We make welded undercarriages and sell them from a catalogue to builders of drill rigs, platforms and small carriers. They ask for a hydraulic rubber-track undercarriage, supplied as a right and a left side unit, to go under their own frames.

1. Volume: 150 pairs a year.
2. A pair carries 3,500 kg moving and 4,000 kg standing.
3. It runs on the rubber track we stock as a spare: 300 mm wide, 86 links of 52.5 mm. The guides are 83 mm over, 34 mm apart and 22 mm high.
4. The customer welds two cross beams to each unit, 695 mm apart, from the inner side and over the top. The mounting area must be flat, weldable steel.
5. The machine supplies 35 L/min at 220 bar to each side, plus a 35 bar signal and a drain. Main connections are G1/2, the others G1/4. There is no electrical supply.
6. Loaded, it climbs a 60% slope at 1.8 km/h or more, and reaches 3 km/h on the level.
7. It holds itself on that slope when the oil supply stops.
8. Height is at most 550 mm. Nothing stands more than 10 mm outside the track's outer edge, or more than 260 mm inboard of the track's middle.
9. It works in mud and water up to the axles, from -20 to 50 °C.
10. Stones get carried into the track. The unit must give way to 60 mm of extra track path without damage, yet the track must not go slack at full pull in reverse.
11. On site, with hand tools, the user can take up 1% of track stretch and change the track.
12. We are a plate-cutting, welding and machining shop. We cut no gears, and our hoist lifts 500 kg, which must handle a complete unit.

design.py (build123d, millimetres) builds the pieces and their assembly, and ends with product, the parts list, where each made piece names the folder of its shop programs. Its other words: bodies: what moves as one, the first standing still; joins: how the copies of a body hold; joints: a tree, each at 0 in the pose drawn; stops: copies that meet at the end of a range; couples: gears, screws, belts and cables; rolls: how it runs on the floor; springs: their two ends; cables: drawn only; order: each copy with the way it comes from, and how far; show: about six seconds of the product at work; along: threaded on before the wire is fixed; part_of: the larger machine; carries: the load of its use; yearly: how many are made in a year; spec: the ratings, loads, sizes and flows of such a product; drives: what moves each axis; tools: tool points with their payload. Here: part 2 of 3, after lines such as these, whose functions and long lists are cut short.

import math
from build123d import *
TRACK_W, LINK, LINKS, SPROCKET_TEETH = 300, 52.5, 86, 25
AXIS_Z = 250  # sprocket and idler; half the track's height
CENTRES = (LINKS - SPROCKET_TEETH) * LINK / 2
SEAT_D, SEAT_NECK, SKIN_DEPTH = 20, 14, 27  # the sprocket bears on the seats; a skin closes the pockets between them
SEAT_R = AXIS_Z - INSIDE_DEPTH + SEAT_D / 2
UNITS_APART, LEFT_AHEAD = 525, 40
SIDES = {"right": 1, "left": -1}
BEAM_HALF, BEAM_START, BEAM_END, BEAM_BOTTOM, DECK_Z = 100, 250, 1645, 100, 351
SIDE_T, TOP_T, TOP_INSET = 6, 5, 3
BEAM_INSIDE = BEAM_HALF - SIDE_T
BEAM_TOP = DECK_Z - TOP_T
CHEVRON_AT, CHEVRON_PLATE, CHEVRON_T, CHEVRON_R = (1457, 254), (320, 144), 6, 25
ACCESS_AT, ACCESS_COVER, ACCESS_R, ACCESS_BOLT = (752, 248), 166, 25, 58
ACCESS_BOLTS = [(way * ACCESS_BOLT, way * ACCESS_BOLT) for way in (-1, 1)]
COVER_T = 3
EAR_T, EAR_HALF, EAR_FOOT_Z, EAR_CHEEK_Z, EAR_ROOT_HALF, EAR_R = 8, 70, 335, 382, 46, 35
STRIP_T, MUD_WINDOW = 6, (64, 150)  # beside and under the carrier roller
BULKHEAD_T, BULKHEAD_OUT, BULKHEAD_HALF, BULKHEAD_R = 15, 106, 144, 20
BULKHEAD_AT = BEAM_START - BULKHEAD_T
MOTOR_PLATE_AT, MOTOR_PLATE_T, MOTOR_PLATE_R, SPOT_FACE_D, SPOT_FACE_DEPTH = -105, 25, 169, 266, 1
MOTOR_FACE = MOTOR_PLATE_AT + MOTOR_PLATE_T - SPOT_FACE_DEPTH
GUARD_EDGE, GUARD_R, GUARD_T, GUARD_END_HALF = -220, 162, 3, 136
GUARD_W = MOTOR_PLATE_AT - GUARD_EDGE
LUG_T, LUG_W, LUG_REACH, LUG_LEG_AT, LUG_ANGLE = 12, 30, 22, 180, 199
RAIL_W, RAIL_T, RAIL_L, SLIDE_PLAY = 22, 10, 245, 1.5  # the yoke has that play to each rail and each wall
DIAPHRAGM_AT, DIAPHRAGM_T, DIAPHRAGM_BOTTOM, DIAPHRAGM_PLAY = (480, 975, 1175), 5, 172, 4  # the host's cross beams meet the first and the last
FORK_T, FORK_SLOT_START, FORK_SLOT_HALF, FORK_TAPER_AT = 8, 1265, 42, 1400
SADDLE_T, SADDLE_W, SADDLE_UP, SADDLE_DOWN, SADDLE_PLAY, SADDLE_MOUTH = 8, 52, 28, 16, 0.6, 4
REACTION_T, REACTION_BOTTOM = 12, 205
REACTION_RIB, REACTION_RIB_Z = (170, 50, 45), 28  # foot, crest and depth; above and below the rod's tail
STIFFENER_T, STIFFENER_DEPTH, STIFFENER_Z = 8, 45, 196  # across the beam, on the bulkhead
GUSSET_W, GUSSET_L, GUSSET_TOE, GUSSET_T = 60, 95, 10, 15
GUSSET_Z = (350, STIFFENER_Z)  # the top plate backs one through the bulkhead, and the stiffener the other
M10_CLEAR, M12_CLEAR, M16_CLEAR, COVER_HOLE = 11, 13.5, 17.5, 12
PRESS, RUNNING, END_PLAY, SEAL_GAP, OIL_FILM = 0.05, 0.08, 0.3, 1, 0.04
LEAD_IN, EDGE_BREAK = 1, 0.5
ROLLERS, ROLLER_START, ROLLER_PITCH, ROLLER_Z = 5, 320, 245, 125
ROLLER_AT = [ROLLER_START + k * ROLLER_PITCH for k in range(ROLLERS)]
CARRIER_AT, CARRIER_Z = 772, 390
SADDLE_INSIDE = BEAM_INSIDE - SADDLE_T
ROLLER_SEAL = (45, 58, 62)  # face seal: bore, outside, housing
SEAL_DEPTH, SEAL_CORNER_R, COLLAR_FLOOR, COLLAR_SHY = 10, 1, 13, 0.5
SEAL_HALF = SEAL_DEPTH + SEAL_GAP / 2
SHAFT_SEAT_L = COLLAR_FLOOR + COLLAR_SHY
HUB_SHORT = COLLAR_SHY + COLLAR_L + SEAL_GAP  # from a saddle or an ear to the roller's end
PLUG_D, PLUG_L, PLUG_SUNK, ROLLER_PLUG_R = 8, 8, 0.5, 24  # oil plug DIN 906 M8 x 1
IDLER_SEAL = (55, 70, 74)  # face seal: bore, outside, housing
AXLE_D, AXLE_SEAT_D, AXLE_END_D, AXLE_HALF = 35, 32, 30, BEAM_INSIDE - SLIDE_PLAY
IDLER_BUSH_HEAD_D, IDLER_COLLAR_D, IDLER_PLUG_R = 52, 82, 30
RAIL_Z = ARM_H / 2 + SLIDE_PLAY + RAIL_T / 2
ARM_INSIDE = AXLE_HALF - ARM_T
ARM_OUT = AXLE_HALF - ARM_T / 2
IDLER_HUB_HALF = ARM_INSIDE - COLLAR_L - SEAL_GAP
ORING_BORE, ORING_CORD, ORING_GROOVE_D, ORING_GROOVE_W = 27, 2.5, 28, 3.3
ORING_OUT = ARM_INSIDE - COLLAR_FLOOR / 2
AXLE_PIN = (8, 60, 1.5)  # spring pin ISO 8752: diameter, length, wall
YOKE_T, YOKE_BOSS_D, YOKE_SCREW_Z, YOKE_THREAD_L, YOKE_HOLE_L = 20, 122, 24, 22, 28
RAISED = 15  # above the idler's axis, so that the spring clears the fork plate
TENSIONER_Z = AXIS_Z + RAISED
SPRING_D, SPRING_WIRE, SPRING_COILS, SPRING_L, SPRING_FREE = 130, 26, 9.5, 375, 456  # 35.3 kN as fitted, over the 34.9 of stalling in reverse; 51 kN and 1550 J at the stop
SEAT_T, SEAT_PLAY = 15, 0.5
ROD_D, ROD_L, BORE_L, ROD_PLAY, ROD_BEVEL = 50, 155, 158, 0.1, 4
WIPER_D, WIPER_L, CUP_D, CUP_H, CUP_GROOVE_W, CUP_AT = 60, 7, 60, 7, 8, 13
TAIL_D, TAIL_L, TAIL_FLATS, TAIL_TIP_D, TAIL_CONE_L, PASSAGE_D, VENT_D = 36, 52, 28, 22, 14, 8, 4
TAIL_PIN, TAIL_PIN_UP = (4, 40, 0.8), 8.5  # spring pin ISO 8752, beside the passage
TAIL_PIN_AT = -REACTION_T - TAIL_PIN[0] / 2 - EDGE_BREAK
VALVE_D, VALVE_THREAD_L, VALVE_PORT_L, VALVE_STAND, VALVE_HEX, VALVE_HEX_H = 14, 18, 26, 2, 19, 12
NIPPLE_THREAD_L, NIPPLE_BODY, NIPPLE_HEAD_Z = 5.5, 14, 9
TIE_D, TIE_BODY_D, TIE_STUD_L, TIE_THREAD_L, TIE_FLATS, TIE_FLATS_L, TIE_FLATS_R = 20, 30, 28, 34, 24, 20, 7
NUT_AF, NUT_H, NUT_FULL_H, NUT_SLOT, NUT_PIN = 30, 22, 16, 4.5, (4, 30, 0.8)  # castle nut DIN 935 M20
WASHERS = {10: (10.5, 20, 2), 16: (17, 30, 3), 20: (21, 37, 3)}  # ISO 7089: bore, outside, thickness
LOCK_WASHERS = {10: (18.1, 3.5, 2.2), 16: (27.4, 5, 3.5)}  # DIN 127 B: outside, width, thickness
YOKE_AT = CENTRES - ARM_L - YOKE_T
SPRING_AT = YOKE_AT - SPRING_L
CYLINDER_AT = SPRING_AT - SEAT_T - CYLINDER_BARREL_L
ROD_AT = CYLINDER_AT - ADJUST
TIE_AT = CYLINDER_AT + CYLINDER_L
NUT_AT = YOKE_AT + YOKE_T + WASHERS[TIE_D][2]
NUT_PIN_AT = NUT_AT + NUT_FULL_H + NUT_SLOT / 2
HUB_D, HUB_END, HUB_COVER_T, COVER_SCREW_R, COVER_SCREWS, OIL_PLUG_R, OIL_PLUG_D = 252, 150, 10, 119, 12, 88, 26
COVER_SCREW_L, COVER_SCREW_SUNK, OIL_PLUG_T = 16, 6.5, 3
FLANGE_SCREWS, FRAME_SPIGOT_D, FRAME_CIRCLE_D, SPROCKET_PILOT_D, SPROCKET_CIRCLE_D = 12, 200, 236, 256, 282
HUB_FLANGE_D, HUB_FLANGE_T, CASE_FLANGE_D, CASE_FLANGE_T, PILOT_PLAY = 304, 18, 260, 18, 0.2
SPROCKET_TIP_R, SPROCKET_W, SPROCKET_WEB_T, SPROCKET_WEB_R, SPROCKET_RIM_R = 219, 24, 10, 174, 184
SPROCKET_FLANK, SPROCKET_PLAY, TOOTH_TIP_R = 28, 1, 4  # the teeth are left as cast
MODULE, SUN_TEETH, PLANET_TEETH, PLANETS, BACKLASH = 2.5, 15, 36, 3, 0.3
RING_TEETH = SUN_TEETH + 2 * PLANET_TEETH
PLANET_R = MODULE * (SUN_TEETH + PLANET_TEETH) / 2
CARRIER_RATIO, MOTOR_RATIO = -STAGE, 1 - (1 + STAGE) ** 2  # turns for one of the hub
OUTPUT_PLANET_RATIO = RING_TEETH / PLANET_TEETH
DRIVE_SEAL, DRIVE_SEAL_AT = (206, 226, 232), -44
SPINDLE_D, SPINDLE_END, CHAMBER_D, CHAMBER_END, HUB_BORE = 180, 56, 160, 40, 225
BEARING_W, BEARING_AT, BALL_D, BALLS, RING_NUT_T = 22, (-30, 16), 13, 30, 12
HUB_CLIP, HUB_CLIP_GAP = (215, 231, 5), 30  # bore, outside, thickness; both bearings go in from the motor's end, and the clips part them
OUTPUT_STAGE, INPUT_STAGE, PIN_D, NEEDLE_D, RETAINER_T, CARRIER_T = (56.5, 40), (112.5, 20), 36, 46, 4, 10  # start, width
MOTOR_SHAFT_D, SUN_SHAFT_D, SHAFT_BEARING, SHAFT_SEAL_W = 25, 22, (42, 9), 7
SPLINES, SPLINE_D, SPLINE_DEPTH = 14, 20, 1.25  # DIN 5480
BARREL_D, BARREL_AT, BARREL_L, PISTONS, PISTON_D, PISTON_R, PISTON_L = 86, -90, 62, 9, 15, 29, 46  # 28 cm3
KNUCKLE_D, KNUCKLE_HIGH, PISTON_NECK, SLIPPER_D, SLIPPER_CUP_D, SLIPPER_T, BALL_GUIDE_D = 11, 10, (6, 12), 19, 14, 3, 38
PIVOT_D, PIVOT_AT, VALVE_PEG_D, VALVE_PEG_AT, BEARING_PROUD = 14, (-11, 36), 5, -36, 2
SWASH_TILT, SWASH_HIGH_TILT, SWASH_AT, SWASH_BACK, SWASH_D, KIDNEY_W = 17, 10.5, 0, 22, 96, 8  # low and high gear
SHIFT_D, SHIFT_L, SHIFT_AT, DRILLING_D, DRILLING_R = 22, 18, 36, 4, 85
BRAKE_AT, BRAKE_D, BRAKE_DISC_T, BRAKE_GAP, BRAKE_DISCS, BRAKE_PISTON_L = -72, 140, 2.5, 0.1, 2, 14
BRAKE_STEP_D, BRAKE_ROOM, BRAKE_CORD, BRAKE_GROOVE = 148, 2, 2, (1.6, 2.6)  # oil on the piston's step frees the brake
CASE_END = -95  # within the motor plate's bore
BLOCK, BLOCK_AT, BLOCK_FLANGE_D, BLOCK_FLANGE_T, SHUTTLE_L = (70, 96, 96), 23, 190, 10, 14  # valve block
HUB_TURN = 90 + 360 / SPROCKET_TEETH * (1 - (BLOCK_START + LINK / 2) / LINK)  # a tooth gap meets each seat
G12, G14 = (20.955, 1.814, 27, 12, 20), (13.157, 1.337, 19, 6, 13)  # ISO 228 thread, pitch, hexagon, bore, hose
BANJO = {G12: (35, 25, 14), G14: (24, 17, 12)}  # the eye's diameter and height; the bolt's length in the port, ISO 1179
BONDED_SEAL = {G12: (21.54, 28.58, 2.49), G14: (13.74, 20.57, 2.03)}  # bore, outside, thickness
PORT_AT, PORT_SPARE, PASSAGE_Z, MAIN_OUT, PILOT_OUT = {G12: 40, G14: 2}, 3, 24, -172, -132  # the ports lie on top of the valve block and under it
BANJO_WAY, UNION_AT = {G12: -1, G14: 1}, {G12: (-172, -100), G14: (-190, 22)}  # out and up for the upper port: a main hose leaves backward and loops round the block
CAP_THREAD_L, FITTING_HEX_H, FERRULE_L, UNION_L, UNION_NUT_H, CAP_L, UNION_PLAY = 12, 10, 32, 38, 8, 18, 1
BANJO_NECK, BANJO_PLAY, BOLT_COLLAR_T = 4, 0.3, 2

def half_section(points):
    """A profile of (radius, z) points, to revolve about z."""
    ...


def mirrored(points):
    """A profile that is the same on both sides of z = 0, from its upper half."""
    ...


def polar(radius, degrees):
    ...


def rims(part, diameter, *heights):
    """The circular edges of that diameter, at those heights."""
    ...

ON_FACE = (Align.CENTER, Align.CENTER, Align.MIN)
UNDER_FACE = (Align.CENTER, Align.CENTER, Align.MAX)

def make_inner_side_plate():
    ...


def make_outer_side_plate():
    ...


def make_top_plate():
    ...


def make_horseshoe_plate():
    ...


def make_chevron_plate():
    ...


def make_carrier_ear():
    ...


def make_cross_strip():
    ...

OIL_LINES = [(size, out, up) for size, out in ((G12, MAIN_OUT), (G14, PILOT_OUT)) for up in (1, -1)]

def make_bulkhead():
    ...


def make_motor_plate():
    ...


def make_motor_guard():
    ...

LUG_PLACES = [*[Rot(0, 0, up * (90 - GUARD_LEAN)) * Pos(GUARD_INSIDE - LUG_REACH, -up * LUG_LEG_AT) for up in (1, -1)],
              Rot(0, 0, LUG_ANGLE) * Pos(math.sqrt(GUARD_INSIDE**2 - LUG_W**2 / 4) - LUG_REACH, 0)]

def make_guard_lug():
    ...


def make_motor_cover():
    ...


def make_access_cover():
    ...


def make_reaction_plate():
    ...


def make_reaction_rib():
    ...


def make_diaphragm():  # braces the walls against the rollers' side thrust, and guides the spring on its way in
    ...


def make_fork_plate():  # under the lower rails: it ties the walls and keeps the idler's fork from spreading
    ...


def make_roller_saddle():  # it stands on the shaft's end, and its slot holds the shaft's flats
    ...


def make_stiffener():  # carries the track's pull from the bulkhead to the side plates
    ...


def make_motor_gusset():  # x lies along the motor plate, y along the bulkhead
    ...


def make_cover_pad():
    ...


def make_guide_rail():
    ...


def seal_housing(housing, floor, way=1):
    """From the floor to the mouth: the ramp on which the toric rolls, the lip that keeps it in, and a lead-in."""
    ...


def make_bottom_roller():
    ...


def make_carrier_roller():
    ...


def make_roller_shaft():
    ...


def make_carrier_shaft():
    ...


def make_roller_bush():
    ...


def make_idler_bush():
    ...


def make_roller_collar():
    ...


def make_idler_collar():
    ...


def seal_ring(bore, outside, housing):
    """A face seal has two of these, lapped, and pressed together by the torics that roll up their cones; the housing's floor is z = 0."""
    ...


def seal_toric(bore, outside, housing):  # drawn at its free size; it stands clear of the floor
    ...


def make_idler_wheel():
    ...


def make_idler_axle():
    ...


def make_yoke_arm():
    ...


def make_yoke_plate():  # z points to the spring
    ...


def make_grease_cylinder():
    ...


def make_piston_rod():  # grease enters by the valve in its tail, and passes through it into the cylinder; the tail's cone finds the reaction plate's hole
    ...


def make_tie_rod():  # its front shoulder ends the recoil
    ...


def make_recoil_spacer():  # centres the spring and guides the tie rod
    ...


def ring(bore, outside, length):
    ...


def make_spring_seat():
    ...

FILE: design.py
def make_recoil_spring():
    return ring(SPRING_D - 2 * SPRING_WIRE, SPRING_D, SPRING_L)


def make_u_cup():  # its lips open toward the grease, and are drawn at their free size
    r, w = ROD_D / 2 - ROD_PLAY / 2, (CUP_D - ROD_D + ROD_PLAY) / 2
    with BuildPart() as seal:
        revolve(half_section([(r + across * w, high * CUP_H) for across, high in
                              ((0.5, 0.55), (0.25, 1), (0, 1), (-0.1, 0.8), (0.07, 0), (0.93, 0), (1.1, 0.8), (1, 1), (0.75, 1))]), Axis.Z)
    return seal.part


def make_wiper():
    r = ROD_D / 2 - ROD_PLAY / 2
    with BuildPart() as wiper:
        revolve(half_section([(r - 0.5, 0), (r + 1, 0), (r + 3, 3), (r + 4, 0), (WIPER_D / 2, 0), (WIPER_D / 2, WIPER_L), (r + 1, WIPER_L)]), Axis.Z)
    return wiper.part


def make_grease_valve():  # z = 0 is the rod's end; the cone shuts the passage to the vent, and one turn opens it
    stem, core, head = VALVE_D / 2 - 1.5, (VALVE_D - 1.5) / 2, -VALVE_STAND - VALVE_HEX_H
    cone = [(r, VALVE_PORT_L + (core - r) * math.tan(math.radians(20))) for r in (stem, PASSAGE_D / 2 - 1)]
    with BuildPart() as valve:
        with BuildSketch(Plane.XY.offset(head)):
            RegularPolygon(VALVE_HEX / 2, 6, major_radius=False)
        extrude(amount=VALVE_HEX_H)
        revolve(half_section([(0, head), (VALVE_D / 2, head), (VALVE_D / 2, VALVE_THREAD_L - 3), (stem, VALVE_THREAD_L - 2), *cone, (0, cone[1][1])]), Axis.Z)
        with Locations(Location((0, 0, head), (180, 0, 0))):
            CounterBoreHole(1.5, 10 / 2, 8)  # M10 x 1 for the nipple
    return valve.part


def make_grease_nipple():  # DIN 71412 C, M10 x 1; its head points to +x, and out through the access window
    with BuildPart() as nipple:
        with BuildSketch():
            RegularPolygon(11 / 2, 6, major_radius=False, rotation=30)
        extrude(amount=NIPPLE_BODY)
        Cylinder(10 / 2, NIPPLE_THREAD_L, align=UNDER_FACE)
        chamfer(rims(nipple, 10, -NIPPLE_THREAD_L), 0.6)
        with BuildSketch(Plane.XY.offset(NIPPLE_HEAD_Z)):
            Polygon((0, 0), (13, 0), (13, 1.6), (10.4, 3.25), (9.3, 3.25), (8.3, 2.45), (6.9, 2.45), (5.5, 3), (0, 3), align=None)
        revolve(axis=Axis((0, 0, NIPPLE_HEAD_Z), (1, 0, 0)))
        with Locations((0, 0, NIPPLE_HEAD_Z)):
            Cylinder(1.25, NIPPLE_BODY + NIPPLE_THREAD_L, align=UNDER_FACE, mode=Mode.SUBTRACT)
    return nipple.part


def make_castle_nut():
    with BuildPart() as nut:
        with BuildSketch():
            RegularPolygon(NUT_AF / 2, 6, major_radius=False, rotation=30)
        extrude(amount=NUT_FULL_H)
        Cylinder(NUT_AF / 2 - 1, NUT_H, align=ON_FACE)
        Hole(TIE_D / 2)
        with Locations((0, 0, NUT_FULL_H)), PolarLocations(0, 3, angular_range=180):
            Box(2 * NUT_AF, NUT_SLOT, NUT_H, align=ON_FACE, mode=Mode.SUBTRACT)
    return nut.part


# ======== Sprocket
def sprocket_outline(extra=0):
    """A tooth gap lies on +x; extra widens the gaps."""
    seat, centre = SEAT_D / 2 + SPROCKET_PLAY + extra, SEAT_R + SPROCKET_PLAY
    touch = Vector(polar(seat, 90 + SPROCKET_FLANK))
    mouth = touch + Vector(polar(SEAT_D, SPROCKET_FLANK))
    with BuildSketch() as gap:
        with BuildLine():
            ThreePointArc(touch, (-seat, 0), (touch.X, -touch.Y))
            Polyline((touch.X, -touch.Y), (mouth.X, -mouth.Y), mouth, touch)
        make_face()
    with BuildSketch() as outline:
        Circle(SPROCKET_TIP_R - extra)
        with PolarLocations(centre, SPROCKET_TEETH):
            add(gap.sketch, mode=Mode.SUBTRACT)
        fillet([v for v in outline.vertices() if math.hypot(v.X, v.Y) > SPROCKET_TIP_R - extra - 0.001], TOOTH_TIP_R)
    return outline.sketch


def make_sprocket():
    with BuildPart() as sprocket:
        extrude(sprocket_outline(), amount=SPROCKET_W / 2, both=True)
        revolve(half_section(mirrored([(0, SPROCKET_WEB_T / 2), (SPROCKET_WEB_R, SPROCKET_WEB_T / 2), (SPROCKET_RIM_R, SPROCKET_W / 2), (SPROCKET_TIP_R + 1, SPROCKET_W / 2)])),
                Axis.Z, mode=Mode.INTERSECT)
        Hole(SPROCKET_PILOT_D / 2)
        chamfer(rims(sprocket, SPROCKET_PILOT_D, SPROCKET_WEB_T / 2, -SPROCKET_WEB_T / 2), LEAD_IN)
        with PolarLocations(SPROCKET_CIRCLE_D / 2, FLANGE_SCREWS):
            Hole(M12_CLEAR / 2)
    return sprocket.part


# ======== Final drive (bought): z is the axis, outward from the track's middle
HUB_FLANGE_AT = -SPROCKET_WEB_T / 2
HUB_MOUTH = HUB_END - HUB_COVER_T
BRAKE_END = BRAKE_AT + (2 * BRAKE_DISCS - 1) * BRAKE_DISC_T + 2 * BRAKE_DISCS * BRAKE_GAP
BEARING_BALL_R = (SPINDLE_D + HUB_BORE) / 4
SWASH = Pos(0, 0, SWASH_AT) * Rot(0, -SWASH_TILT, 0)  # its face
KNUCKLES_AT = SWASH_AT - KNUCKLE_HIGH / math.cos(math.radians(SWASH_TILT))  # the middle of the pistons' balls
PIVOTS = [Pos(PIVOT_AT[0], way * PIVOT_AT[1], SWASH_BACK) for way in (1, -1)]  # off the middle, so that the pistons hold the plate in low gear
HUB_CLIP_AT = (BEARING_AT[0] + BEARING_W, BEARING_AT[1] - HUB_CLIP[2])
BRAKE_STEP_AT = BRAKE_AT - BRAKE_PISTON_L / 2
BRAKE_SEALS = ((CHAMBER_D, BRAKE_STEP_AT - BRAKE_PISTON_L / 4), (BRAKE_STEP_D, (BRAKE_STEP_AT + BRAKE_ROOM + BRAKE_AT) / 2))  # the bore that each runs in, and where
SHUTTLE_BALL = Pos(PORT_AT[G12], SHUTTLE_L / 2 - math.sqrt(PIVOT_D**2 - DRILLING_D**2) / 2, MAIN_OUT)


def drillings(d, *points):
    """An oil way from point to point; its plugs are drawn in one with the casting"""
    legs = [(Vector(a), Vector(b) - Vector(a)) for a, b in zip(points, points[1:])]
    return [Solid.make_cylinder(d / 2, way.length, Plane(start, z_dir=way)) for start, way in legs] + [Pos(corner) * Solid.make_sphere(0.55 * d) for corner in points[1:-1]]


def spline_outline():  # its flanks are drawn straight
    tooth = ((SPLINE_D / 2 - SPLINE_DEPTH, -0.35), (SPLINE_D / 2, -0.15), (SPLINE_D / 2, 0.15), (SPLINE_D / 2 - SPLINE_DEPTH, 0.35))
    with BuildSketch() as outline:
        Polygon(*[polar(r, (k + turn) * 360 / SPLINES) for k in range(SPLINES) for r, turn in tooth], align=None)
    return outline.sketch


def gear_outline(teeth, tip=1, root=1.25, thinner=BACKLASH / 2, turn=0):
    """Involute teeth of 20 degrees, one of them at turn pitches from +x; tip and root count in modules."""
    pitch_r = MODULE * teeth / 2
    base_r, tip_r, root_r = pitch_r * math.cos(math.radians(20)), pitch_r + tip * MODULE, pitch_r - root * MODULE

    def half_angle(r):
        lean = math.acos(min(base_r / r, 1))
        return math.degrees((math.pi * MODULE / 2 - thinner) / (2 * pitch_r) + math.tan(math.radians(20)) - math.radians(20) - math.tan(lean) + lean)

    radii = [root_r, pitch_r - 0.4 * MODULE, pitch_r + 0.3 * MODULE, tip_r]
    flanks = [(r, -half_angle(r)) for r in radii] + [(r, half_angle(r)) for r in reversed(radii)]
    with BuildSketch() as outline:
        Polygon(*[polar(r, (k + turn) * 360 / teeth + angle) for k in range(teeth) for r, angle in flanks], align=None)
    return outline.sketch


def make_motor_case():  # flange, spindle and the output stage's planet pins in one
    spigot, flange_back, housing = (FRAME_SPIGOT_D - PILOT_PLAY) / 2, MOTOR_FACE + CASE_FLANGE_T, DRIVE_SEAL[2] / 2
    lip, floor, chamber, boss = DRIVE_SEAL_AT - SEAL_GAP / 2, DRIVE_SEAL_AT - SEAL_HALF, CHAMBER_D / 2, SWASH_D / 2 + 2
    step, feed, cross = BRAKE_STEP_AT + BRAKE_ROOM, BRAKE_STEP_AT + BRAKE_ROOM / 2, (CHAMBER_END + SPINDLE_END) / 2
    with BuildPart() as case:
        revolve(half_section([(chamber, CASE_END), (spigot - LEAD_IN, CASE_END), (spigot, CASE_END + LEAD_IN), (spigot, MOTOR_FACE), (CASE_FLANGE_D / 2, MOTOR_FACE),
                              (CASE_FLANGE_D / 2, flange_back), (housing + 5, flange_back), (housing + 5, lip), *reversed(seal_housing(DRIVE_SEAL[2], floor)),
                              (SPINDLE_D / 2 + 6, floor), (SPINDLE_D / 2 + 6, BEARING_AT[0]), (SPINDLE_D / 2, BEARING_AT[0]), (SPINDLE_D / 2, SPINDLE_END),
                              (MOTOR_SHAFT_D / 2 + 1, SPINDLE_END), (MOTOR_SHAFT_D / 2 + 1, CHAMBER_END), (SHAFT_BEARING[0] / 2, CHAMBER_END), (SHAFT_BEARING[0] / 2, SWASH_BACK),
                              (boss, SWASH_BACK), (boss, CHAMBER_END), (chamber, CHAMBER_END), (chamber, BRAKE_END + 6), (boss, BRAKE_END + 6), (boss, BRAKE_END),
                              (BRAKE_STEP_D / 2, BRAKE_END), (BRAKE_STEP_D / 2, step), (chamber, step)]), Axis.Z)
        with Locations((0, 0, SPINDLE_END)), PolarLocations(PLANET_R, PLANETS):
            Cylinder(PIN_D / 2, OUTPUT_STAGE[1] + 1 + RETAINER_T, align=ON_FACE)
        with Locations((0, 0, MOTOR_FACE)), PolarLocations(FRAME_CIRCLE_D / 2, FLANGE_SCREWS):
            Cylinder(12 / 2, CASE_FLANGE_T, align=ON_FACE, mode=Mode.SUBTRACT)  # M12
        with Locations(*PIVOTS):
            Sphere(PIVOT_D / 2, mode=Mode.SUBTRACT)
        with Locations((SHIFT_AT, 0, SWASH_BACK)):
            Cylinder(SHIFT_D / 2, SHIFT_L + END_PLAY, align=ON_FACE, mode=Mode.SUBTRACT)
        add(drillings(DRILLING_D, (0, DRILLING_R, CASE_END), (0, DRILLING_R, cross), (SHIFT_AT, 0, cross), (SHIFT_AT, 0, SWASH_BACK)), mode=Mode.SUBTRACT)  # to the shift piston
        add(drillings(DRILLING_D, (DRILLING_R, 0, CASE_END), (DRILLING_R, 0, feed), (chamber - 2, 0, feed)), mode=Mode.SUBTRACT)  # to the brake piston
    return case.part


def make_ring_gear_hub():
    r, pilot, bore = HUB_D / 2, (SPROCKET_PILOT_D - PILOT_PLAY) / 2, HUB_BORE / 2
    lip, floor, flange_back = DRIVE_SEAL_AT + SEAL_GAP / 2, DRIVE_SEAL_AT + SEAL_HALF, HUB_FLANGE_AT - HUB_FLANGE_T
    teeth_end = sum(INPUT_STAGE)
    with BuildPart() as hub:
        revolve(half_section([(r, lip), (r, flange_back), (HUB_FLANGE_D / 2, flange_back), (HUB_FLANGE_D / 2, HUB_FLANGE_AT), (pilot, HUB_FLANGE_AT),
                              (pilot, -HUB_FLANGE_AT), (r, 2 - HUB_FLANGE_AT), (r, HUB_MOUTH), (bore, HUB_MOUTH), (bore, teeth_end), (SPINDLE_D / 2, teeth_end),
                              (SPINDLE_D / 2, OUTPUT_STAGE[0]), (bore, OUTPUT_STAGE[0]), (bore, floor), *seal_housing(DRIVE_SEAL[2], floor, -1)]), Axis.Z)
        with Locations(*[(0, 0, z) for z in HUB_CLIP_AT]):
            Cylinder(HUB_CLIP[1] / 2, HUB_CLIP[2], align=ON_FACE, mode=Mode.SUBTRACT)
        extrude(gear_outline(RING_TEETH, tip=1.25, root=0.9, thinner=-BACKLASH, turn=0.5), amount=HUB_MOUTH, dir=(0, 0, 1), mode=Mode.SUBTRACT)
        with Locations((0, 0, HUB_FLANGE_AT)), PolarLocations(SPROCKET_CIRCLE_D / 2, FLANGE_SCREWS):
            Cylinder(12 / 2, HUB_FLANGE_T, align=UNDER_FACE, mode=Mode.SUBTRACT)  # M12
        with Locations((0, 0, HUB_MOUTH)), PolarLocations(COVER_SCREW_R, COVER_SCREWS):
            Cylinder(6 / 2, COVER_SCREW_L, align=UNDER_FACE, mode=Mode.SUBTRACT)  # M6
    return hub.part


def make_hub_cover():
    with BuildPart() as cover:
        with Locations((0, 0, HUB_MOUTH)):
            Cylinder(HUB_D / 2, HUB_COVER_T, align=ON_FACE)
            Cylinder(MOTOR_SHAFT_D / 2, HUB_MOUTH - sum(INPUT_STAGE) - END_PLAY, align=UNDER_FACE)  # takes the sun's thrust
        chamfer(rims(cover, HUB_D, HUB_END, HUB_MOUTH), LEAD_IN)
        with Locations((0, 0, HUB_END)):
            with PolarLocations(COVER_SCREW_R, COVER_SCREWS):
                CounterBoreHole(6.6 / 2, 11 / 2, COVER_SCREW_SUNK)
            with PolarLocations(OIL_PLUG_R, 2):
                CounterBoreHole(G12[0] / 2, OIL_PLUG_D / 2 + 2, OIL_PLUG_T)
    return cover.part


def make_gear_oil_plug():
    with BuildPart() as plug:
        Cylinder(OIL_PLUG_D / 2, OIL_PLUG_T, align=ON_FACE)
        chamfer(rims(plug, OIL_PLUG_D, OIL_PLUG_T), EDGE_BREAK)
        Cylinder(G12[0] / 2, HUB_COVER_T - OIL_PLUG_T, align=UNDER_FACE)
        with BuildSketch(Plane.XY.offset(OIL_PLUG_T)):
            RegularPolygon(10 / 2, 6, major_radius=False)
        extrude(amount=-7, mode=Mode.SUBTRACT)
    return plug.part


def bearing_ring(bore, outside):
    with BuildPart() as race:
        add(ring(bore, outside, BEARING_W))
        with Locations((0, 0, BEARING_W / 2)):
            Torus(BEARING_BALL_R, BALL_D / 2 + 0.05, mode=Mode.SUBTRACT)
    return race.part


def make_hub_bearing_inner_ring():
    return bearing_ring(SPINDLE_D, 2 * BEARING_BALL_R - 0.6 * BALL_D)


def make_hub_bearing_outer_ring():
    return bearing_ring(2 * BEARING_BALL_R + 0.6 * BALL_D, HUB_BORE)


def make_hub_bearing_balls():
    with BuildPart() as balls, Locations((0, 0, BEARING_W / 2)):
        Cylinder(BEARING_BALL_R + 1.5, 4)  # the cage
        Hole(BEARING_BALL_R - 1.5)
        with PolarLocations(BEARING_BALL_R, BALLS):
            Sphere(BALL_D / 2)
    return balls.part


def make_hub_circlip():
    with BuildPart() as clip:
        add(ring(*HUB_CLIP))
        Box(HUB_CLIP[1], 2 * HUB_CLIP_GAP, 2 * HUB_CLIP[2], align=(Align.MIN, Align.CENTER, Align.CENTER), mode=Mode.SUBTRACT)
    return clip.part


def make_ring_nut():
    with BuildPart() as nut:
        add(ring(SPINDLE_D, SPINDLE_D + 20, RING_NUT_T))
        with PolarLocations(SPINDLE_D / 2 + 10, 4):
            Box(8, 12, 2 * RING_NUT_T, mode=Mode.SUBTRACT)
    return nut.part


def planet(width):
    with BuildPart() as gear:
        extrude(gear_outline(PLANET_TEETH, turn=0.5), amount=width, dir=(0, 0, 1))
        Hole(NEEDLE_D / 2)
    return gear.part


def three_arms(bore):
    with BuildSketch() as outline:
        Circle(PLANET_R - PIN_D / 4)
        with PolarLocations(PLANET_R, PLANETS):
            Circle(NEEDLE_D / 2 + 2)
        Circle(bore / 2, mode=Mode.SUBTRACT)
    return outline.sketch


def make_planet_retainer():
    with BuildPart() as retainer:
        extrude(three_arms(MODULE * (SUN_TEETH + 4)), amount=RETAINER_T)
        with PolarLocations(PLANET_R, PLANETS):
            Hole(PIN_D / 2)
    return retainer.part


def make_planet_carrier():  # of the input stage, with the output stage's sun
    face = INPUT_STAGE[0] - 0.5
    with BuildPart() as carrier:
        extrude(Pos(0, 0, OUTPUT_STAGE[0]) * gear_outline(SUN_TEETH), amount=face - OUTPUT_STAGE[0] - CARRIER_T, dir=(0, 0, 1))
        extrude(Pos(0, 0, face) * three_arms(SUN_SHAFT_D), amount=-CARRIER_T)
        Hole((SUN_SHAFT_D + 2 * RUNNING) / 2)
        with Locations((0, 0, face)), PolarLocations(PLANET_R, PLANETS):
            Cylinder(PIN_D / 2, INPUT_STAGE[1] + 1 + RETAINER_T, align=ON_FACE)
    return carrier.part


def make_motor_shaft():  # the carrier goes on over its splined end, and then the input sun
    back = CASE_END + BEARING_PROUD - SHAFT_BEARING[1] + END_PLAY
    with BuildPart() as shaft:
        revolve(half_section([(0, back), (MOTOR_SHAFT_D / 2, back), (MOTOR_SHAFT_D / 2, SPINDLE_END), (SUN_SHAFT_D / 2, SPINDLE_END), (SUN_SHAFT_D / 2, INPUT_STAGE[0]), (0, INPUT_STAGE[0])]), Axis.Z)
        extrude(Pos(0, 0, INPUT_STAGE[0]) * spline_outline(), amount=INPUT_STAGE[1], dir=(0, 0, 1))
    return shaft.part


def make_input_sun():
    with BuildPart() as sun:
        extrude(gear_outline(SUN_TEETH), amount=INPUT_STAGE[1], dir=(0, 0, 1))
        extrude(spline_outline(), amount=INPUT_STAGE[1], dir=(0, 0, 1), mode=Mode.SUBTRACT)
    return sun.part


def make_cylinder_barrel():
    with BuildPart() as barrel:
        add(ring(MOTOR_SHAFT_D, BARREL_D, BARREL_L))
        with Locations((0, 0, BARREL_L)), PolarLocations(PISTON_R, PISTONS):
            CounterBoreHole(KIDNEY_W / 2, PISTON_D / 2, BARREL_L - KIDNEY_W)
    return barrel.part


def make_motor_piston():  # its origin is its ball's centre
    with BuildPart() as piston:
        Sphere(KNUCKLE_D / 2)
        Cylinder(PISTON_NECK[0] / 2, PISTON_NECK[1], align=UNDER_FACE)
        with Locations((0, 0, -PISTON_NECK[1])):
            Cylinder((PISTON_D - RUNNING) / 2, PISTON_L, align=UNDER_FACE)
    return piston.part


def make_slipper():  # its cup is rolled over the piston's ball
    with BuildPart() as slipper:
        with Locations((0, 0, KNUCKLE_HIGH - OIL_FILM)):
            Cylinder(SLIPPER_D / 2, SLIPPER_T - OIL_FILM, align=UNDER_FACE)
            Cylinder(SLIPPER_CUP_D / 2, KNUCKLE_HIGH + 2, align=UNDER_FACE)
        Sphere((KNUCKLE_D + RUNNING) / 2, mode=Mode.SUBTRACT)
    return slipper.part


def make_slipper_retainer():  # its origin is the ball guide's centre
    with BuildPart() as retainer:
        with BuildSketch(Plane.XY.offset(KNUCKLE_HIGH - SLIPPER_T)):
            Circle(BARREL_D / 2)
            with PolarLocations(PISTON_R + 0.7, PISTONS):
                Circle(SLIPPER_CUP_D / 2 + 1.2, mode=Mode.SUBTRACT)
        extrude(amount=-SLIPPER_T)
        Sphere((BALL_GUIDE_D + RUNNING) / 2, mode=Mode.SUBTRACT)
    return retainer.part


def make_ball_guide():
    with BuildPart() as guide:
        Sphere(BALL_GUIDE_D / 2)
        Cylinder(BALL_GUIDE_D / 2 - 3, KNUCKLES_AT - BARREL_AT - BARREL_L, align=UNDER_FACE)
        Hole(MOTOR_SHAFT_D / 2)
    return guide.part


def make_pivot_ball():
    with BuildPart() as ball:
        Sphere(PIVOT_D / 2 - 0.01)
    return ball.part


def make_swash_plate():  # the shift piston rocks it about its two balls, on to the second facet of its back
    with BuildPart() as plate:
        with Locations((0, 0, SWASH_BACK)):
            Cylinder(SWASH_D / 2, 2 * SWASH_BACK, align=UNDER_FACE)
        split(bisect_by=Plane(SWASH))
        split(bisect_by=Plane(PIVOTS[0] * Rot(0, SWASH_HIGH_TILT - SWASH_TILT, 0)), keep=Keep.BOTTOM)
        Hole(BALL_GUIDE_D / 2)
        with Locations(*PIVOTS):
            Sphere(PIVOT_D / 2, mode=Mode.SUBTRACT)
    return plate.part


def make_valve_plate():
    with BuildPart() as plate:
        with BuildSketch():
            Circle(BARREL_D / 2 - 3)
            Circle(SHAFT_BEARING[0] / 2, mode=Mode.SUBTRACT)
            for start in (25, 205):
                SlotArc(Edge.make_circle(PISTON_R, start_angle=start, end_angle=start + 130), KIDNEY_W, mode=Mode.SUBTRACT)
        extrude(amount=BARREL_AT - CASE_END - OIL_FILM)
        with Locations((VALVE_PEG_AT, 0)):
            Cylinder(VALVE_PEG_D / 2, VALVE_PEG_D, align=UNDER_FACE)
    return plate.part


def make_brake_piston():
    with BuildPart() as piston:
        for (bore, seal_at), start in zip(BRAKE_SEALS, (BRAKE_AT - BRAKE_PISTON_L, BRAKE_STEP_AT)):
            add(Pos(0, 0, start) * ring(SWASH_D, bore - RUNNING, BRAKE_PISTON_L / 2))
            add(Pos(0, 0, seal_at - BRAKE_GROOVE[1] / 2) * ring(bore - 2 * BRAKE_GROOVE[0], bore, BRAKE_GROOVE[1]), mode=Mode.SUBTRACT)
    return piston.part


def brake_seal(bore, at):  # drawn at its free size
    with BuildPart() as seal, Locations((0, 0, at)):
        Torus((bore - BRAKE_GROOVE[0]) / 2, BRAKE_CORD / 2)
    return seal.part


def make_shift_piston():
    with BuildPart() as piston:
        Cylinder((SHIFT_D - OIL_FILM) / 2, SHIFT_L, align=ON_FACE)
        chamfer(piston.edges().filter_by(GeomType.CIRCLE), LEAD_IN)
    return piston.part


def make_brake_spring():  # a dished spring behind the brake piston
    high = BRAKE_AT - BRAKE_PISTON_L - CASE_END
    with BuildPart() as spring:
        revolve(half_section([(BARREL_D / 2 + 6, high), (BARREL_D / 2 + 6, high - 4), (CHAMBER_D / 2, 0), (CHAMBER_D / 2, 4)]), Axis.Z)
    return spring.part


def make_valve_block():  # its counterbalance spool lies between the two caps and isn't drawn
    main, pilot, web = PORT_AT[G12], PORT_AT[G14], CASE_END - BLOCK_FLANGE_T / 2
    with BuildPart() as block:
        with Locations((0, 0, CASE_END)):
            Cylinder(BLOCK_FLANGE_D / 2, BLOCK_FLANGE_T, align=UNDER_FACE)
            with Locations((BLOCK_AT, 0)):
                Box(*BLOCK, align=UNDER_FACE)
            Cylinder(SHAFT_BEARING[0] / 2, SHAFT_BEARING[1] - BEARING_PROUD, align=UNDER_FACE, mode=Mode.SUBTRACT)
        with Locations((VALVE_PEG_AT, 0, CASE_END)):
            Cylinder(VALVE_PEG_D / 2, VALVE_PEG_D + 1, align=UNDER_FACE, mode=Mode.SUBTRACT)
        with Locations((0, 0, CASE_END - BLOCK_FLANGE_T)), PolarLocations(BLOCK_FLANGE_D / 2 - 8, 4, 45):
            Cylinder(13 / 2, 8, align=UNDER_FACE)  # its screws' heads
        with BuildSketch(Plane.YZ.offset(BLOCK_AT)), Locations((0, (MAIN_OUT + PILOT_OUT) / 2)):  # the spool's caps
            RegularPolygon(G12[2] / 2, 6, major_radius=False)
        extrude(amount=BLOCK[0] / 2 + FITTING_HEX_H, both=True)
        for size, out, up in OIL_LINES:  # ports ISO 228
            with Locations(Location((PORT_AT[size], up * BLOCK[1] / 2, out), (-up * 90, 0, 0))):
                CounterBoreHole(size[3] / 2, size[0] / 2, BANJO[size][2] + PORT_SPARE, depth=BLOCK[1] / 2 - PASSAGE_Z + KIDNEY_W / 2)
        for up in (1, -1):  # from the main ports to the valve plate's kidneys
            kidney = polar(PISTON_R, up * 45)
            add(drillings(KIDNEY_W, (main, up * PASSAGE_Z, MAIN_OUT), (*kidney, CASE_END - BLOCK_FLANGE_T), (*kidney, CASE_END)), mode=Mode.SUBTRACT)
        with Locations((main, 0, MAIN_OUT)):  # a shuttle ball lets the higher of the main pressures through to the brake
            Cylinder(DRILLING_D / 2, 2 * PASSAGE_Z, rotation=(90, 0, 0), mode=Mode.SUBTRACT)
            Cylinder(PIVOT_D / 2 + 1, SHUTTLE_L, rotation=(90, 0, 0), mode=Mode.SUBTRACT)
        add(drillings(DRILLING_D, (main, 0, MAIN_OUT), (main, 0, web), (DRILLING_R, 0, web), (DRILLING_R, 0, CASE_END)), mode=Mode.SUBTRACT)
        add(drillings(DRILLING_D, (pilot, PASSAGE_Z, PILOT_OUT), (0, BLOCK[1] / 3, web), (0, DRILLING_R, web), (0, DRILLING_R, CASE_END)), mode=Mode.SUBTRACT)  # speed shift
        add(drillings(G14[3], (pilot, -PASSAGE_Z, PILOT_OUT), (pilot, -BARREL_D / 2, web - 1), (pilot, -BARREL_D / 2, CASE_END)), mode=Mode.SUBTRACT)  # case drain, beside the valve plate
    return block.part


# ======== Standard parts: a screw's head bears on z = 0
def banjo(size):
    """A crimped hose end: the eye stands on z = 0, the ferrule points to +x."""
    (d, _, _, bore, hose), (eye, high, _) = size, BANJO[size]
    with BuildPart() as end:
        Cylinder(eye / 2, high, align=ON_FACE)
        with Locations(Location((0, 0, high / 2), (0, 90, 0))):
            Cylinder(bore / 2 + 3, eye / 2 + BANJO_NECK, align=ON_FACE)
            with Locations((0, 0, eye / 2 + BANJO_NECK)):
                Cylinder(hose / 2 + 3, FERRULE_L, align=ON_FACE)
            Cylinder(bore / 2, eye + FERRULE_L, align=ON_FACE, mode=Mode.SUBTRACT)
        Hole((d + BANJO_PLAY) / 2)
        with Locations((0, 0, high / 2)):
            Cylinder(d / 2 + bore / 4, bore, mode=Mode.SUBTRACT)  # leads the oil round the bolt
    return end.part


def banjo_stack(size):
    return BANJO[size][1] + 2 * BONDED_SEAL[size][2]


def banjo_bolt(size):
    d, _, hexagon, bore, _ = size
    with BuildPart() as bolt:
        with BuildSketch():
            RegularPolygon(hexagon / 2, 6, major_radius=False)
        extrude(amount=FITTING_HEX_H)
        Cylinder(math.ceil(BONDED_SEAL[size][1] + 0.5) / 2, BOLT_COLLAR_T, align=ON_FACE)
        Cylinder(d / 2, banjo_stack(size) + BANJO[size][2], align=UNDER_FACE)
        with Locations((0, 0, -banjo_stack(size) / 2)):
            Cylinder(0.4 * bore, d + 1, rotation=(0, 90, 0), mode=Mode.SUBTRACT)
            with Locations((0, 0, bore / 2)):
                Cylinder(bore / 2, 2 * banjo_stack(size), align=UNDER_FACE, mode=Mode.SUBTRACT)
    return bolt.part


def bulkhead_union(size):
    """A crimped hose end: the thread points to -z, the ferrule to +z."""
    d, _, hexagon, bore, hose = size
    with BuildPart() as end:
        with BuildSketch():
            RegularPolygon(hexagon / 2, 6, major_radius=False)
        extrude(amount=FITTING_HEX_H)
        Cylinder(hose / 2 + 3, FITTING_HEX_H + FERRULE_L, align=ON_FACE)
        Cylinder(d / 2, UNION_L, align=UNDER_FACE)
        Hole(bore / 2)
    return end.part


def union_nut(size, height, depth):
    """A lock nut, or a cap where the thread is shallower than its height."""
    with BuildPart() as nut:
        with BuildSketch():
            RegularPolygon(size[2] / 2, 6, major_radius=False)
        extrude(amount=height)
        Cylinder(size[0] / 2, depth, align=ON_FACE, mode=Mode.SUBTRACT)
    return nut.part


def hexagon_bolt(d, length):  # ISO 4017
    flats, head = {10: (16, 6.4), 16: (24, 10)}[d]
    with BuildPart() as bolt:
        with BuildSketch():
            RegularPolygon(flats / 2, 6, major_radius=False)
        extrude(amount=head)
        revolve(half_section([(0, 0), (flats / 2, 0), (0.58 * flats, 0.15 * head), (0.58 * flats, 0.85 * head), (flats / 2, head), (0, head)]), Axis.Z, mode=Mode.INTERSECT)
        Cylinder(d / 2, length, align=UNDER_FACE)
        chamfer(rims(bolt, d, -length), 0.6)
    return bolt.part


def socket_screw(d, length):  # ISO 4762
    head, key = {6: (10, 5), 10: (16, 8), 12: (18, 10)}[d]
    with BuildPart() as screw:
        Cylinder(head / 2, d, align=ON_FACE)
        Cylinder(d / 2, length, align=UNDER_FACE)
        chamfer(rims(screw, head, d) + rims(screw, d, -length), 0.6)
        with BuildSketch(Plane.XY.offset(d)):
            RegularPolygon(key / 2, 6, major_radius=False)
        extrude(amount=-0.55 * d, mode=Mode.SUBTRACT)
    return screw.part


def lock_washer(d):
    outside, width, thick = LOCK_WASHERS[d]
    with BuildPart() as washer:
        add(ring(outside - 2 * width, outside, thick))
        with Locations(Location((outside / 2, 0, thick / 2), (30, 0, 0))):
            Box(outside / 2, 0.7, 4 * thick, mode=Mode.SUBTRACT)
    return washer.part


def spring_pin(d, length, wall):  # ISO 8752; z = 0 is its middle
    with BuildPart() as pin:
        Cylinder(d / 2, length)
        chamfer(pin.edges().filter_by(GeomType.CIRCLE), wall / 2)
        Hole(d / 2 - wall)
        Box(0.12 * d, d, length, align=(Align.CENTER, Align.MAX, Align.CENTER), mode=Mode.SUBTRACT)
    return pin.part


def make_oil_plug():
    with BuildPart() as plug:
        Cylinder(PLUG_D / 2, PLUG_L, align=UNDER_FACE)
        chamfer(plug.edges().filter_by(GeomType.CIRCLE), 0.6)
        with BuildSketch():
            RegularPolygon(4 / 2, 6, major_radius=False)
        extrude(amount=-4, mode=Mode.SUBTRACT)
    return plug.part


def make_o_ring():
    with BuildPart() as seal:
        Torus((ORING_BORE + ORING_CORD) / 2, ORING_CORD / 2)
    return seal.part


# ======== Places: side is 1 for the right unit and -1 for the left
BOTH = tuple(SIDES.values())
WAYS = (1, -1)


def point(side, along, out=0, z=AXIS_Z):
    return [side * (UNITS_APART / 2 + out), along + LEFT_AHEAD * (side < 0), z]


def across(side, along, out, z=AXIS_Z, way=1):
    """z points outward, or inward with way = -1; x lies along the track."""
    return Location(Plane(point(side, along, out, z), x_dir=(0, 1, 0), z_dir=(side * way, 0, 0)))


def upright(side, out, thick, along=0, z=0):
    """For a plate that stands along the track, from out to out + thick: x along, y up."""
    return across(side, along, out if side * thick > 0 else out + thick, z, side)

def crosswise(side, along, thick):
    """For a plate that stands across the track, from along to along + thick: x outward, y up."""
    return Location(Plane(point(side, along + thick * (side > 0)), x_dir=(side, 0, 0), z_dir=(0, -side, 0)))


def level(side, z, along=0, out=0):
    """For a plate that lies flat: x along."""
    return Pos(point(side, along, out, z)) * Rot(0, 0, 90)


def lengthwise(side, along, out=0, z=TENSIONER_Z, way=1):
    """z points toward the idler, or back with way = -1; x is up."""
    return Location(Plane(point(side, along, out, z), x_dir=(0, 0, 1), z_dir=(0, way, 0)))


def drive(side, out=0, ratio=0):
    """On the sprocket's axis, turned as a part that makes ratio turns for one of the hub."""
    return across(side, 0, out) * Rot(0, 0, side * HUB_TURN * ratio % 360)


def round_about(radius, count):
    return PolarLocations(radius, count).local_locations


def planet_places(side, out, carrier_ratio, ratio):
    return [drive(side, out, carrier_ratio) * pin * Rot(0, 0, side * HUB_TURN * ratio % 360) for pin in round_about(PLANET_R, PLANETS)]


def piston_places(side):
    """The pistons' balls lie in a plane parallel to the swash plate's face."""
    spots = [polar(PISTON_R, side * HUB_TURN * MOTOR_RATIO + k * 360 / PISTONS) for k in range(PISTONS)]
    return [drive(side) * Pos(x, y, KNUCKLES_AT + x * math.tan(math.radians(SWASH_TILT))) for x, y in spots]


def copies(piece, places):
    return [place * piece for place in places]


STATIONS = [*[(s, at, ROLLER_Z, SADDLE_INSIDE) for s in BOTH for at in ROLLER_AT], *[(s, CARRIER_AT, CARRIER_Z, BEAM_HALF) for s in BOTH]]  # side, along, z, half the room


def roller_ends(inside, facing=1):
    """At both ends of every roller, so far in from its saddle or ear; z points away from the roller, or to it with facing = -1."""
    return [across(s, at, way * (half - inside), z, way * facing) for s, at, z, half in STATIONS for way in WAYS]


def roller_bolts(lift):
    """On the side plates and the carrier's ears."""
    return [across(s, at, way * (BEAM_HALF + EAR_T * (z == CARRIER_Z) + lift), z, way) for s, at, z, half in STATIONS for way in WAYS]


def idler_ends(out, facing=1):
    return [across(s, CENTRES, way * out, way=way * facing) for s in BOTH for way in WAYS]


def cover_bolts(lift):
    return [place * Pos(0, 0, lift) for s in BOTH for place in (
        *[across(s, ACCESS_AT[0] + along, BEAM_HALF + COVER_T, ACCESS_AT[1] + up) for along, up in ACCESS_BOLTS],
        *[across(s, lug.position.X, GUARD_EDGE - COVER_T, AXIS_Z + lug.position.Y, -1) for lug in LUG_PLACES])]


def line_places(size, along, way=1):
    return [lengthwise(s, along, UNION_AT[size][0], AXIS_Z + up * UNION_AT[size][1], way) for s in BOTH for up in WAYS]


def port_places(size, lift):
    """Over the valve block's ports: z points away from the block, x along the hose."""
    return [Location(Plane(point(s, PORT_AT[size], out, AXIS_Z + up * (BLOCK[1] / 2 + lift)), x_dir=(0, BANJO_WAY[size], 0), z_dir=(0, 0, up)))
            for s in BOTH for kind, out, up in OIL_LINES if kind is size]


def bonded_seal_places(size):
    """Those under the eyes, then those on them."""
    return port_places(size, 0) + port_places(size, banjo_stack(size) - BONDED_SEAL[size][2])


ROLLER_SEAL_PLACES = roller_ends(HUB_SHORT + SEAL_DEPTH) + roller_ends(SHAFT_SEAT_L, -1)  # the turning halves, then the fixed ones
IDLER_SEAL_PLACES = idler_ends(IDLER_HUB_HALF - SEAL_DEPTH) + idler_ends(ARM_INSIDE - COLLAR_FLOOR, -1)
HUB_SEAL_PLACES, CASE_SEAL_PLACES = [[across(s, 0, DRIVE_SEAL_AT + way * SEAL_HALF, way=-way) for s in BOTH] for way in WAYS]
BRAKE_STEP = BRAKE_DISC_T + BRAKE_GAP
CAP_AT = BULKHEAD_AT + UNION_L - CAP_THREAD_L

if __name__ == "__main__":
    retainer, oil_plug = make_planet_retainer(), make_oil_plug()
    tracks = [across(s, 0, 0, way=s) for s in BOTH]
    assembly = Compound(children=[
        *copies(make_outer_side_plate(), [upright(s, BEAM_INSIDE, SIDE_T) for s in BOTH]),  # Outer side plate
        *copies(make_inner_side_plate(), [upright(s, -BEAM_INSIDE, -SIDE_T) for s in BOTH]),  # Inner side plate
        *copies(make_top_plate(), [level(s, BEAM_TOP) for s in BOTH]),  # Top plate
        *copies(make_horseshoe_plate(), [level(s, DECK_Z) for s in BOTH]),  # Horseshoe plate
        *copies(make_chevron_plate(), [upright(s, way * BEAM_HALF, way * CHEVRON_T, *CHEVRON_AT) for s in BOTH for way in WAYS]),  # Chevron plate
        *copies(make_carrier_ear(), [upright(s, way * BEAM_HALF, way * EAR_T, CARRIER_AT, CARRIER_Z) for s in BOTH for way in WAYS]),  # Carrier ear
        *copies(make_cross_strip(), [crosswise(s, at, STRIP_T) * Pos(0, DECK_Z - AXIS_Z) for s in BOTH for at in (CARRIER_AT - EAR_HALF, CARRIER_AT + EAR_HALF - STRIP_T)]),  # Cross strip
        *copies(make_bulkhead(), [crosswise(s, BULKHEAD_AT, BULKHEAD_T) for s in BOTH]),  # Bulkhead
        *copies(make_reaction_plate(), [crosswise(s, ROD_AT - REACTION_T, REACTION_T) * Pos(0, RAISED) for s in BOTH]),  # Reaction plate
        *copies(make_reaction_rib(), [level(s, TENSIONER_Z + up * REACTION_RIB_Z - STIFFENER_T / 2, ROD_AT - REACTION_T) for s in BOTH for up in WAYS]),  # Reaction rib
        *copies(make_stiffener(), [level(s, STIFFENER_Z - STIFFENER_T / 2, BEAM_START) for s in BOTH]),  # Stiffener
        *copies(make_diaphragm(), [crosswise(s, at, DIAPHRAGM_T) * Pos(0, RAISED) for s in BOTH for at in DIAPHRAGM_AT]),  # Diaphragm
        *copies(make_fork_plate(), [level(s, AXIS_Z - RAIL_Z - RAIL_T / 2 - FORK_T) for s in BOTH]),  # Fork plate
        *copies(make_roller_saddle(), [upright(s, way * SADDLE_INSIDE, way * SADDLE_T, at, ROLLER_Z) for s in BOTH for way in WAYS for at in ROLLER_AT]),  # Roller saddle
        *copies(make_motor_gusset(), [Location(Plane(point(s, BULKHEAD_AT, MOTOR_PLATE_AT + MOTOR_PLATE_T, z - s * GUSSET_T / 2), x_dir=(0, -1, 0), z_dir=(0, 0, s)))
                                      for s in BOTH for z in GUSSET_Z]),  # Motor gusset
        *copies(make_cover_pad(), [across(s, ACCESS_AT[0] + along, BEAM_INSIDE, ACCESS_AT[1] + up, -1) for s in BOTH for along, up in ACCESS_BOLTS]),  # Cover pad
        *copies(make_guide_rail(), [level(s, AXIS_Z + up * RAIL_Z, BEAM_END - RAIL_L / 2, way * (BEAM_INSIDE - RAIL_W / 2))
                                    for s in BOTH for way in WAYS for up in WAYS]),  # Guide rail
        *copies(make_motor_plate(), [across(s, 0, MOTOR_PLATE_AT) for s in BOTH]),  # Motor plate
        *copies(make_motor_guard(), [upright(s, GUARD_EDGE, GUARD_W, z=AXIS_Z) for s in BOTH]),  # Motor guard
        *copies(make_guard_lug(), [upright(s, GUARD_EDGE, LUG_T, z=AXIS_Z) * lug for s in BOTH for lug in LUG_PLACES]),  # Guard lug
        *copies(make_motor_cover(), [upright(s, GUARD_EDGE, -COVER_T, z=AXIS_Z) for s in BOTH]),  # Motor cover
        *copies(make_access_cover(), [upright(s, BEAM_HALF, COVER_T, *ACCESS_AT) for s in BOTH]),  # Access cover
        *copies(ring(*WASHERS[10]), cover_bolts(0)),  # Cover washer
        *copies(lock_washer(10), cover_bolts(WASHERS[10][2])),  # Cover lock washer
        *copies(hexagon_bolt(10, 20), cover_bolts(WASHERS[10][2] + LOCK_WASHERS[10][2])),  # Cover bolt

        *copies(make_bottom_roller(), [across(s, at, 0, ROLLER_Z) for s in BOTH for at in ROLLER_AT]),  # Bottom roller
        *copies(make_roller_shaft(), [across(s, at, 0, ROLLER_Z) for s in BOTH for at in ROLLER_AT]),  # Roller shaft
        *copies(make_carrier_roller(), [across(s, CARRIER_AT, 0, CARRIER_Z) for s in BOTH]),  # Carrier roller
        *copies(make_carrier_shaft(), [across(s, CARRIER_AT, 0, CARRIER_Z) for s in BOTH]),  # Carrier shaft
        *copies(make_roller_bush(), roller_ends(HUB_SHORT + SEAL_DEPTH)),  # Roller bush
        *copies(seal_ring(*ROLLER_SEAL), ROLLER_SEAL_PLACES),  # Roller seal ring
        *copies(seal_toric(*ROLLER_SEAL), ROLLER_SEAL_PLACES),  # Roller seal toric
        *copies(make_roller_collar(), roller_ends(COLLAR_SHY, -1)),  # Roller collar
        *copies(oil_plug, [end * Pos(0, ROLLER_PLUG_R, PLUG_SUNK) * Rot(180, 0, 0) for end in roller_ends(COLLAR_SHY, -1)]),  # Roller oil plug
        *copies(ring(*WASHERS[16]), roller_bolts(0)),  # Roller washer
        *copies(lock_washer(16), roller_bolts(WASHERS[16][2])),  # Roller lock washer
        *copies(hexagon_bolt(16, 35), roller_bolts(WASHERS[16][2] + LOCK_WASHERS[16][2])),  # Roller bolt

        *copies(make_idler_wheel(), [across(s, CENTRES, 0) for s in BOTH]),  # Idler wheel
        *copies(make_idler_axle(), [across(s, CENTRES, 0) for s in BOTH]),  # Idler axle
        *copies(make_idler_bush(), idler_ends(IDLER_HUB_HALF - SEAL_DEPTH)),  # Idler bush
        *copies(seal_ring(*IDLER_SEAL), IDLER_SEAL_PLACES),  # Idler seal ring
        *copies(seal_toric(*IDLER_SEAL), IDLER_SEAL_PLACES),  # Idler seal toric
        *copies(make_o_ring(), idler_ends(ORING_OUT)),  # Axle O-ring
        *copies(make_idler_collar(), idler_ends(ARM_INSIDE, -1)),  # Idler collar
        *copies(oil_plug, [end * Pos(0, IDLER_PLUG_R, PLUG_SUNK) * Rot(180, 0, 0) for end in idler_ends(ARM_INSIDE, -1)]),  # Idler oil plug
        *copies(make_yoke_arm(), idler_ends(AXLE_HALF, -1)),  # Yoke arm
        *copies(spring_pin(*AXLE_PIN), [level(s, AXIS_Z, CENTRES, way * ARM_OUT) for s in BOTH for way in WAYS]),  # Axle pin
        *copies(make_yoke_plate(), [lengthwise(s, YOKE_AT + YOKE_T, way=-1) * Rot(0, 0, -90) for s in BOTH]),  # Yoke plate
        *copies(socket_screw(10, 35), [lengthwise(s, YOKE_AT, way * ARM_OUT, AXIS_Z + up * YOKE_SCREW_Z, -1) for s in BOTH for way in WAYS for up in WAYS]),  # Yoke screw

        *copies(make_recoil_spacer(), [lengthwise(s, YOKE_AT) for s in BOTH]),  # Recoil spacer
        *copies(make_recoil_spring(), [lengthwise(s, SPRING_AT) * Rot(0, 0, 90) for s in BOTH]),  # Recoil spring
        *copies(make_spring_seat(), [lengthwise(s, SPRING_AT - SEAT_T) for s in BOTH]),  # Spring seat
        *copies(make_tie_rod(), [lengthwise(s, TIE_AT) for s in BOTH]),  # Tie rod
        *copies(ring(*WASHERS[TIE_D]), [lengthwise(s, YOKE_AT + YOKE_T) for s in BOTH]),  # Tie rod washer
        *copies(make_castle_nut(), [lengthwise(s, NUT_AT) for s in BOTH]),  # Castle nut
        *copies(spring_pin(*NUT_PIN), [level(s, TENSIONER_Z, NUT_PIN_AT) for s in BOTH]),  # Nut pin
        *copies(make_grease_cylinder(), [lengthwise(s, CYLINDER_AT) for s in BOTH]),  # Grease cylinder
        *copies(make_u_cup(), [lengthwise(s, CYLINDER_AT + CUP_AT) for s in BOTH]),  # Rod seal
        *copies(make_wiper(), [lengthwise(s, CYLINDER_AT) for s in BOTH]),  # Rod wiper
        *copies(make_piston_rod(), [lengthwise(s, ROD_AT) for s in BOTH]),  # Piston rod
        *copies(spring_pin(*TAIL_PIN), [across(s, ROD_AT + TAIL_PIN_AT, 0, TENSIONER_Z + TAIL_PIN_UP) for s in BOTH]),  # Rod pin
        *copies(make_grease_valve(), [lengthwise(s, ROD_AT - TAIL_L) for s in BOTH]),  # Grease valve
        *copies(make_grease_nipple(), [lengthwise(s, ROD_AT - TAIL_L - VALVE_STAND - VALVE_HEX_H, way=-1) * Rot(0, 0, -90 * s) for s in BOTH]),  # Grease nipple

        *copies(make_motor_case(), [drive(s) for s in BOTH]),  # Motor case
        *copies(make_valve_block(), [drive(s) for s in BOTH]),  # Valve block
        *copies(make_valve_plate(), [drive(s, CASE_END) for s in BOTH]),  # Valve plate
        *copies(make_swash_plate(), [drive(s) for s in BOTH]),  # Swash plate
        *copies(make_motor_shaft(), [drive(s, 0, MOTOR_RATIO) for s in BOTH]),  # Motor shaft
        *copies(make_input_sun(), [drive(s, INPUT_STAGE[0], MOTOR_RATIO) for s in BOTH]),  # Input sun
        *copies(make_cylinder_barrel(), [drive(s, BARREL_AT, MOTOR_RATIO) for s in BOTH]),  # Cylinder barrel
        *copies(make_motor_piston(), [place for s in BOTH for place in piston_places(s)]),  # Motor piston
        *copies(make_slipper(), [place * Rot(0, -SWASH_TILT, 0) for s in BOTH for place in piston_places(s)]),  # Slipper
        *copies(make_slipper_retainer(), [drive(s, KNUCKLES_AT) * Rot(0, -SWASH_TILT, 0) * Rot(0, 0, s * HUB_TURN * MOTOR_RATIO % 360) for s in BOTH]),  # Slipper retainer
        *copies(make_ball_guide(), [drive(s, KNUCKLES_AT) for s in BOTH]),  # Ball guide
        *copies(make_pivot_ball(), [drive(s) * pivot for s in BOTH for pivot in PIVOTS]),  # Swash pivot ball
        *copies(make_pivot_ball(), [drive(s) * SHUTTLE_BALL for s in BOTH]),  # Shuttle ball
        *copies(make_shift_piston(), [drive(s, SWASH_BACK) * Pos(SHIFT_AT, 0) for s in BOTH]),  # Shift piston
        *copies(ring(MOTOR_SHAFT_D + RUNNING, *SHAFT_BEARING), [drive(s, out) for s in BOTH for out in (CASE_END + BEARING_PROUD - SHAFT_BEARING[1], SWASH_BACK)]),  # Motor shaft bearing
        *copies(ring(MOTOR_SHAFT_D + RUNNING, SHAFT_BEARING[0], SHAFT_SEAL_W), [drive(s, CHAMBER_END - SHAFT_SEAL_W) for s in BOTH]),  # Motor shaft seal
        *copies(ring(BARREL_D, BRAKE_D, BRAKE_DISC_T), [drive(s, BRAKE_AT + BRAKE_GAP + 2 * k * BRAKE_STEP) for s in BOTH for k in range(BRAKE_DISCS)]),  # Brake disc
        *copies(ring(SWASH_D, BRAKE_STEP_D, BRAKE_DISC_T), [drive(s, BRAKE_AT + BRAKE_GAP + BRAKE_STEP) for s in BOTH]),  # Brake plate
        *copies(make_brake_piston(), [drive(s) for s in BOTH]),  # Brake piston
        *copies(brake_seal(*BRAKE_SEALS[0]), [drive(s) for s in BOTH]),  # Large brake O-ring
        *copies(brake_seal(*BRAKE_SEALS[1]), [drive(s) for s in BOTH]),  # Small brake O-ring
        *copies(make_brake_spring(), [drive(s, CASE_END) for s in BOTH]),  # Brake spring
        *copies(make_hub_bearing_inner_ring(), [drive(s, out) for s in BOTH for out in BEARING_AT]),  # Hub bearing inner ring
        *copies(make_hub_bearing_balls(), [drive(s, out) for s in BOTH for out in BEARING_AT]),  # Hub bearing balls
        *copies(make_hub_bearing_outer_ring(), [drive(s, out) for s in BOTH for out in BEARING_AT]),  # Hub bearing outer ring
        *copies(make_hub_circlip(), [drive(s, out, 1) for s in BOTH for out in HUB_CLIP_AT]),  # Hub circlip
        *copies(ring(SPINDLE_D, SPINDLE_D + 8, BEARING_AT[1] - BEARING_AT[0] - BEARING_W), [drive(s, BEARING_AT[0] + BEARING_W) for s in BOTH]),  # Hub bearing spacer
        *copies(make_ring_nut(), [drive(s, BEARING_AT[1] + BEARING_W) for s in BOTH]),  # Ring nut
        *copies(seal_ring(*DRIVE_SEAL), HUB_SEAL_PLACES),  # Hub seal ring
        *copies(seal_ring(*DRIVE_SEAL), CASE_SEAL_PLACES),  # Case seal ring
        *copies(seal_toric(*DRIVE_SEAL), HUB_SEAL_PLACES + CASE_SEAL_PLACES),  # Drive seal toric
        *copies(ring(PIN_D, NEEDLE_D - RUNNING, OUTPUT_STAGE[1]), [place for s in BOTH for place in planet_places(s, OUTPUT_STAGE[0], 0, 0)]),  # Output needle bearing
        *copies(planet(OUTPUT_STAGE[1]), [place for s in BOTH for place in planet_places(s, OUTPUT_STAGE[0], 0, OUTPUT_PLANET_RATIO)]),  # Output planet
        *copies(retainer, [drive(s, sum(OUTPUT_STAGE) + 0.5) for s in BOTH]),  # Output retainer
        *copies(make_planet_carrier(), [drive(s, 0, CARRIER_RATIO) for s in BOTH]),  # Planet carrier
